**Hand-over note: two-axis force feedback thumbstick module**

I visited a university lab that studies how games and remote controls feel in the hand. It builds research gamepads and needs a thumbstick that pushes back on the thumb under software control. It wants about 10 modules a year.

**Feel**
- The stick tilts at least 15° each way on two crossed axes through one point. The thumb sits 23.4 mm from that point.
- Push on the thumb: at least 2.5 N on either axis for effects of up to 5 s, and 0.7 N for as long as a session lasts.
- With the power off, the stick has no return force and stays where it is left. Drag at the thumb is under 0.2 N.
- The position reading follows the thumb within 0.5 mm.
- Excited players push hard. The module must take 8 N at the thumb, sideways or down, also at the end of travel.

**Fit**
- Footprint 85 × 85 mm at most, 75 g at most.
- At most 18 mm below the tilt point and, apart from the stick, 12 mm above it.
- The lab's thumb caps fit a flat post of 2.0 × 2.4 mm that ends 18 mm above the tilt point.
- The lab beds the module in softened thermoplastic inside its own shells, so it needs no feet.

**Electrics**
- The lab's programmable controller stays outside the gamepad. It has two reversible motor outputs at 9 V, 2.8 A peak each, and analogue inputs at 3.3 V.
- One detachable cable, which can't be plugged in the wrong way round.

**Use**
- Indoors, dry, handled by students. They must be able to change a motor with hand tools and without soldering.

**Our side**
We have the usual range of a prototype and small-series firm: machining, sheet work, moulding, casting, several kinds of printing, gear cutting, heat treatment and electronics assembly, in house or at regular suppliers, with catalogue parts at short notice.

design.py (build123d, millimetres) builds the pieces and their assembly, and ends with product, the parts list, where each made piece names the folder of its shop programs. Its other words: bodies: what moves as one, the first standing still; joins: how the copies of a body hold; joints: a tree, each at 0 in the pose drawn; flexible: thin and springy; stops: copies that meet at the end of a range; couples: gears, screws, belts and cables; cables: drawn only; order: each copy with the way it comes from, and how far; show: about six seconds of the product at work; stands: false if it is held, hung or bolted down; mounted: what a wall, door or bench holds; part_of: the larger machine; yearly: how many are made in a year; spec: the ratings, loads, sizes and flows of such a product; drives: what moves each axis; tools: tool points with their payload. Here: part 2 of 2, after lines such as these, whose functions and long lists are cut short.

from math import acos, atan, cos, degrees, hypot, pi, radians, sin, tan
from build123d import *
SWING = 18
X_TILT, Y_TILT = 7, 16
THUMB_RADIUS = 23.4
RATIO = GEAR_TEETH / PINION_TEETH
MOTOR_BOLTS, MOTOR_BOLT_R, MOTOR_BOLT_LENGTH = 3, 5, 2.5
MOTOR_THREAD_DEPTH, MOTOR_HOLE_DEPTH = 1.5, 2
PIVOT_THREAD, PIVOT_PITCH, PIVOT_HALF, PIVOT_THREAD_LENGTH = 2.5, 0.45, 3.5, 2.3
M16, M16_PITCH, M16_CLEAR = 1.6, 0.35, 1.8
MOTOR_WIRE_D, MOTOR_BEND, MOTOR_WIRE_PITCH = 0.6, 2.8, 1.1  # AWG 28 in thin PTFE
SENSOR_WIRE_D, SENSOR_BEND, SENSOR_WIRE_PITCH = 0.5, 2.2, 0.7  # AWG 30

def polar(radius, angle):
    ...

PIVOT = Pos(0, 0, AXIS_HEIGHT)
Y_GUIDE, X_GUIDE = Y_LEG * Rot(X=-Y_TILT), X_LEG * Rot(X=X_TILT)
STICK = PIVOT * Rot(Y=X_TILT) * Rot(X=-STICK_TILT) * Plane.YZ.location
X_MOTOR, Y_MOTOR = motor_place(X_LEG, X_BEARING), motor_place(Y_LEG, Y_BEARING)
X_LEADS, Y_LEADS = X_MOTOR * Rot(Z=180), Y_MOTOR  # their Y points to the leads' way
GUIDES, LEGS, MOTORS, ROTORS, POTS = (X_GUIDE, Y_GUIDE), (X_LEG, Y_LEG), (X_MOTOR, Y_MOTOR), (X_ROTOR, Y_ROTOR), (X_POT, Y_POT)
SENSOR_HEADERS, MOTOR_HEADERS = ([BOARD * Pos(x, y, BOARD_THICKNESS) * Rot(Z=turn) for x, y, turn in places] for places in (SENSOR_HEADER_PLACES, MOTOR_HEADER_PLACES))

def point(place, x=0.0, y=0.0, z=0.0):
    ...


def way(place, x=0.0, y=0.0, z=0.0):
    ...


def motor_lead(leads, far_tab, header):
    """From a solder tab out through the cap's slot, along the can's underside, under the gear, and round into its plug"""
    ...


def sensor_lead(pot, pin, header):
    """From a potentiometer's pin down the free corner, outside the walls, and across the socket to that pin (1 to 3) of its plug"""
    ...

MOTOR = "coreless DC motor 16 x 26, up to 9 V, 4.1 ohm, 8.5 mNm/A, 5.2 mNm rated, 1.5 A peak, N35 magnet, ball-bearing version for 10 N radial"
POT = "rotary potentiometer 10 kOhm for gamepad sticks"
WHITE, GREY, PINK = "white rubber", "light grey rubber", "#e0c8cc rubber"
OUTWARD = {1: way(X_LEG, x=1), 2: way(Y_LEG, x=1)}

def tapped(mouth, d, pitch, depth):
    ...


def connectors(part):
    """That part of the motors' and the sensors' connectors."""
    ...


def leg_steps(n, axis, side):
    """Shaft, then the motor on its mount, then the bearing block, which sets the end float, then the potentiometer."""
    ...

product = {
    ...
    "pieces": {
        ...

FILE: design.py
        "Pivot screw": {"folder": "pivot_screw", "material": "brass C360", "finish": "brass", "threads": [{"male": True, "d": PIVOT_THREAD, "pitch": PIVOT_PITCH, "from": [0, 0, PIVOT_HALF - PIVOT_THREAD_LENGTH], "to": [0, 0, PIVOT_HALF]}]},
        "Bearing block": {"folder": "bearing_block", "material": "PA6", "finish": "#dfe3da plastic"},
        "Gear": {"folder": "gear", "material": "acetal (POM)", "finish": "white plastic"},
        "Pinion": {"folder": "pinion", "material": "brass C360", "finish": "brass"},
        "Guide shaft": {"folder": "guide_shaft", "material": "stainless steel 420", "finish": "stainless steel"},
        "Shaft holder": {"folder": "shaft_holder", "material": "phosphor bronze", "finish": "phosphor bronze"},
        "Terminal board": {"folder": "terminal_board", "material": "FR4", "finish": "white plastic"},
        "Motor can": {"bought": MOTOR, "material": "steel", "finish": "nickel", "grams": 16.3, "threads": [
            tapped(hole * Rot(X=180), M16, M16_PITCH, MOTOR_THREAD_DEPTH) for hole in PolarLocations(MOTOR_BOLT_R, MOTOR_BOLTS)]},
        "Motor magnet": {"bought": MOTOR, "finish": "steel", "grams": 5},
        "Motor end cap": {"bought": MOTOR, "finish": "black plastic", "grams": 0.8},
        "Motor terminal": {"bought": MOTOR, "finish": "brass", "grams": 0.05},
        "Motor bearing": {"bought": MOTOR, "finish": "steel", "grams": 0.15},
        "Motor shaft": {"bought": MOTOR, "material": "steel", "finish": "steel", "grams": 0.5},
        "Motor winding": {"bought": MOTOR, "finish": "copper", "grams": 3},
        "Potentiometer case": {"bought": POT, "finish": "#0f7a66 plastic", "grams": 0.35},
        "Potentiometer rotor": {"bought": POT, "finish": "white plastic", "grams": 0.05},
        "Potentiometer pin": {"bought": POT, "finish": "tin", "grams": 0.01},
        "Socket": {"bought": "Molex Pico-Lock 504050-0891 connector, 8 ways, 2 A", "finish": "black plastic", "grams": 0.3},
        "Motor header": {"bought": "JST BM02B-ACHSS connector, 2 ways, 2 A", "finish": "white plastic", "grams": 0.03},
        "Motor plug": {"bought": "JST ACHR-02V-S plug, 2 ways, 2 A", "finish": "white plastic", "grams": 0.02},
        "Sensor header": {"bought": "JST BM03B-ACHSS connector, 3 ways, 2 A", "finish": "white plastic", "grams": 0.04},
        "Sensor plug": {"bought": "JST ACHR-03V-S plug, 3 ways, 2 A", "finish": "white plastic", "grams": 0.03},
        "Mount bolt": {"bought": "ISO7045 M2x10", "finish": "brass"},
        "Motor bolt": {"bought": "ISO7045 M1.6x2.5"},
        "Board screw": {"bought": "TAPPING 1.6x5"},
    },
    "bodies": {
        "frame": ["Body-1"],
        "X guide": ["X guide-1", "Pivot screw-1", "Gear-1", "Guide shaft-1", "Potentiometer rotor-1"],
        "Y guide": ["Y guide-1", "Gear-2", "Guide shaft-2", "Potentiometer rotor-2"],
        "stick": ["Stick-1"],
        "X rotor": ["Motor shaft-1", "Motor winding-1", "Pinion-1"],
        "Y rotor": ["Motor shaft-2", "Motor winding-2", "Pinion-2"],
    },
    # Shafts, bushes and blocks take instant glue; so does each potentiometer, which its two close pegs centre and clock within 0.4 degrees.
    # The pivot screw is a pin in shear, without preload. It and all ten bolts are set with a thread lock that is safe on plastics.
    "joins": [join for n, axis in ((1, "X"), (2, "Y")) for join in (
        [f"Gear-{n}", f"{axis} guide-1", "press"],
        [f"Guide shaft-{n}", f"{axis} guide-1", "glue"],
        [f"Bearing block-{n}", "Body-1", "glue"],
        [f"Shaft holder-{n}", f"{axis} motor mount-1", "glue"],
        [f"Pinion-{n}", f"Motor shaft-{n}", "press"],
        [f"Motor cap-{n}", f"Motor can-{n}", "clamp"],
        [f"Potentiometer rotor-{n}", f"{axis} guide-1", "press"],
        [f"Potentiometer case-{n}", "Body-1", "glue"],
        *([f"{unit} header-{n}", "Terminal board-1", "solder"] for unit in ("Motor", "Sensor")),
        *([f"{unit} plug-{n}", f"{unit} header-{n}", "press"] for unit in ("Motor", "Sensor")))] + [["Pivot screw-1", "X guide-1", "glue"], ["Socket-1", "Terminal board-1", "solder"]],
    "joints": [
        {"name": "X axis", "type": "hinge", "on": "frame", "moves": "X guide", "at": point(PIVOT), "axis": [0, 1, 0], "range": [-SWING - X_TILT, SWING - X_TILT]},
        {"name": "Y axis", "type": "hinge", "on": "frame", "moves": "Y guide", "at": point(PIVOT), "axis": [-1, 0, 0], "range": [-SWING - Y_TILT, SWING - Y_TILT]},
        {"name": "stick pivot", "type": "hinge", "on": "X guide", "moves": "stick", "at": point(PIVOT), "axis": way(STICK, z=-1)},
        {"name": "X motor", "type": "hinge", "on": "frame", "moves": "X rotor", "at": point(X_MOTOR), "axis": [0, 1, 0]},
        {"name": "Y motor", "type": "hinge", "on": "frame", "moves": "Y rotor", "at": point(Y_MOTOR), "axis": [-1, 0, 0]},
    ],
    "couples": [
        *({"follows": f"{axis} motor", "drive": f"{axis} axis", "ratio": -RATIO, "between": [f"Pinion-{n}", f"Gear-{n}"]} for n, axis in ((1, "X"), (2, "Y"))),
        # The Y guide's rails carry the stick round its pin by tan(pivot) = tan(Y) cos(X), at most 0.8 degrees less than 1:1
        {"follows": "stick pivot", "drive": "Y axis", "ratio": 1, "between": ["Stick-1", "Y guide-1"]},
    ],
    "stops": [{"joint": f"{axis} axis", "at": end - tilt, "between": [f"{axis} guide-1", "Body-1"]} for axis, tilt in (("X", X_TILT), ("Y", Y_TILT)) for end in (-SWING, SWING)],
    "drives": [
        {"joint": "X axis", "by": ["Motor can-1", "Motor shaft-1"], "rated": 0.033, "peak": 0.075, "speed": 6000, "brake": False},
        {"joint": "Y axis", "by": ["Motor can-2", "Motor shaft-2"], "rated": 0.033, "peak": 0.069, "speed": 6000, "brake": False},
    ],
    # Electrics. The controller (microcontroller and two H-bridges of 2.8 A peak) stands outside and plugs into the socket.
    # Rail 9 V, 3 A, from the bench supply to the bridges; each bridge limits its motor to 1.5 A, and socket and plugs bear 2 A.
    # 1.5 A gives 12.8 mNm, 81 mNm at the guide; after friction that is 3.2 N at the thumb on X and 2.9 N on Y, for 5 s at a time.
    # "rated" is the motor's own rating, 0.61 A and 1.5 W. From cold, the can takes 4 minutes at that to reach the resin's limit of 50 C;
    # the controller sums each motor's loss, and beyond that point it fades the mean to 0.7 W, which is 0.95 N at the thumb.
    # It also brakes the motor over the last degrees before a stop, so that the rotor's momentum doesn't go through the teeth.
    # Rail 3.3 V, 0.7 mA, from the controller's regulator: socket pin 3, with ground on pin 1.
    # X motor: bridge X, socket pins 7 and 8. Y motor: bridge Y, pins 5 and 6. Each has a white and a grey lead of AWG 28 to a two-way plug.
    # X and Y potentiometer: analogue inputs on pins 2 and 4; each has three leads of AWG 30 to a three-way plug.
    # Both plugs have one pin-out, so that swapping them reverses no supply: 1 ground (grey), 2 wiper (pink), 3 the 3.3 V (white).
    # The leads are soldered to motors and potentiometers before these are fitted, and are plugged in from below.
    # There is no brake, encoder, fan or stop button: the controller's watchdog disables both bridges. No lead crosses a joint.
    "cables": [
        *({"d": MOTOR_WIRE_D, "finish": colour, "through": motor_lead(leads, far_tab, header)} for leads, header in zip((X_LEADS, Y_LEADS), MOTOR_HEADERS)
          for far_tab, colour in ((True, WHITE), (False, GREY))),
        *({"d": SENSOR_WIRE_D, "finish": colour, "through": sensor_lead(pot, pin, header)} for pot, header in zip(POTS, SENSOR_HEADERS)
          for pin, colour in ((1, GREY), (2, PINK), (3, WHITE))),
    ],
    "tools": [{"on": "Stick-1", "at": point(STICK, y=THUMB_RADIUS), "payload_kg": 0.33}],
    "order": [
        {"put": ["Body-1"]},
        # Each gear is pressed on before its guide goes in, with an anvil behind the X guide's disc and behind the Y guide's hub, so that the arch takes no force
        {"group": "geared Y guide", "steps": [{"put": ["Y guide-1"]}, {"put": ["Gear-2"], "from": OUTWARD[2], "travel": 10}]},
        {"group": "gimbal", "steps": [
            {"put": ["X guide-1"]},
            {"put": ["Gear-1"], "from": OUTWARD[1], "travel": 10},
            {"put": ["Stick-1"], "from": way(STICK, y=1), "travel": 10},
            {"put": ["Pivot screw-1"], "from": way(X_GUIDE, y=-1), "travel": 10},
            {"put": ["@geared Y guide"], "from": way(STICK, y=1), "travel": 26}]},
        {"put": ["@gimbal"], "from": [0, 0, 1], "travel": 16},
        *leg_steps(1, "X", [-1, 0, 0]),
        *leg_steps(2, "Y", [0, -1, 0]),
        {"group": "board", "steps": [{"put": ["Terminal board-1"]}, {"put": ["Socket-1", *connectors("header")], "from": [0, 0, -1], "travel": 5}]},
        {"put": ["@board"], "from": [0, 0, -1], "travel": 15},
        {"put": ["Board screw-1", "Board screw-2"], "from": [0, 0, -1], "travel": 12},
        {"put": connectors("plug"), "from": [0, 0, -1], "travel": 8},
        *({"put": [f"Motor cap-{n}"], "from": OUTWARD[n], "travel": 20} for n in (1, 2)),
    ],
    "show": [
        {"move": {"X axis": -X_TILT, "Y axis": -Y_TILT}, "seconds": 0.6},
        *({"move": {"X axis": x - X_TILT, "Y axis": y - Y_TILT}, "seconds": 0.6} for x, y in ((SWING, 0), (-SWING, 0), (0, 0), (0, -SWING), (0, SWING))),
        *({"move": {"X axis": x - X_TILT, "Y axis": y - Y_TILT}, "seconds": 0.2, "steady": True} for y, x in (polar(SWING, angle) for angle in range(30, 361, 30))),
        {"move": {"X axis": 0, "Y axis": 0}, "seconds": 0.4},
    ],
    "stands": False,  # it is bedded in the gamepad's shell
    "mounted": ["Body-1"],
    "part_of": "gamepad",
    "spec": {
        "grams": 65,
        "volts": 9,
        "loads": [{"on": "Stick-1", "newtons": 8, "way": push, "at": point(STICK, y=THUMB_RADIUS)} for push in ([1, 0, 0], [-1, 0, 0], [0, 1, 0], [0, -1, 0], [0, 0, -1])]
        + [{"joint": f"{axis} axis", "newton_metres": 8 * THUMB_RADIUS / 1000} for axis in "XY"],
    },
}
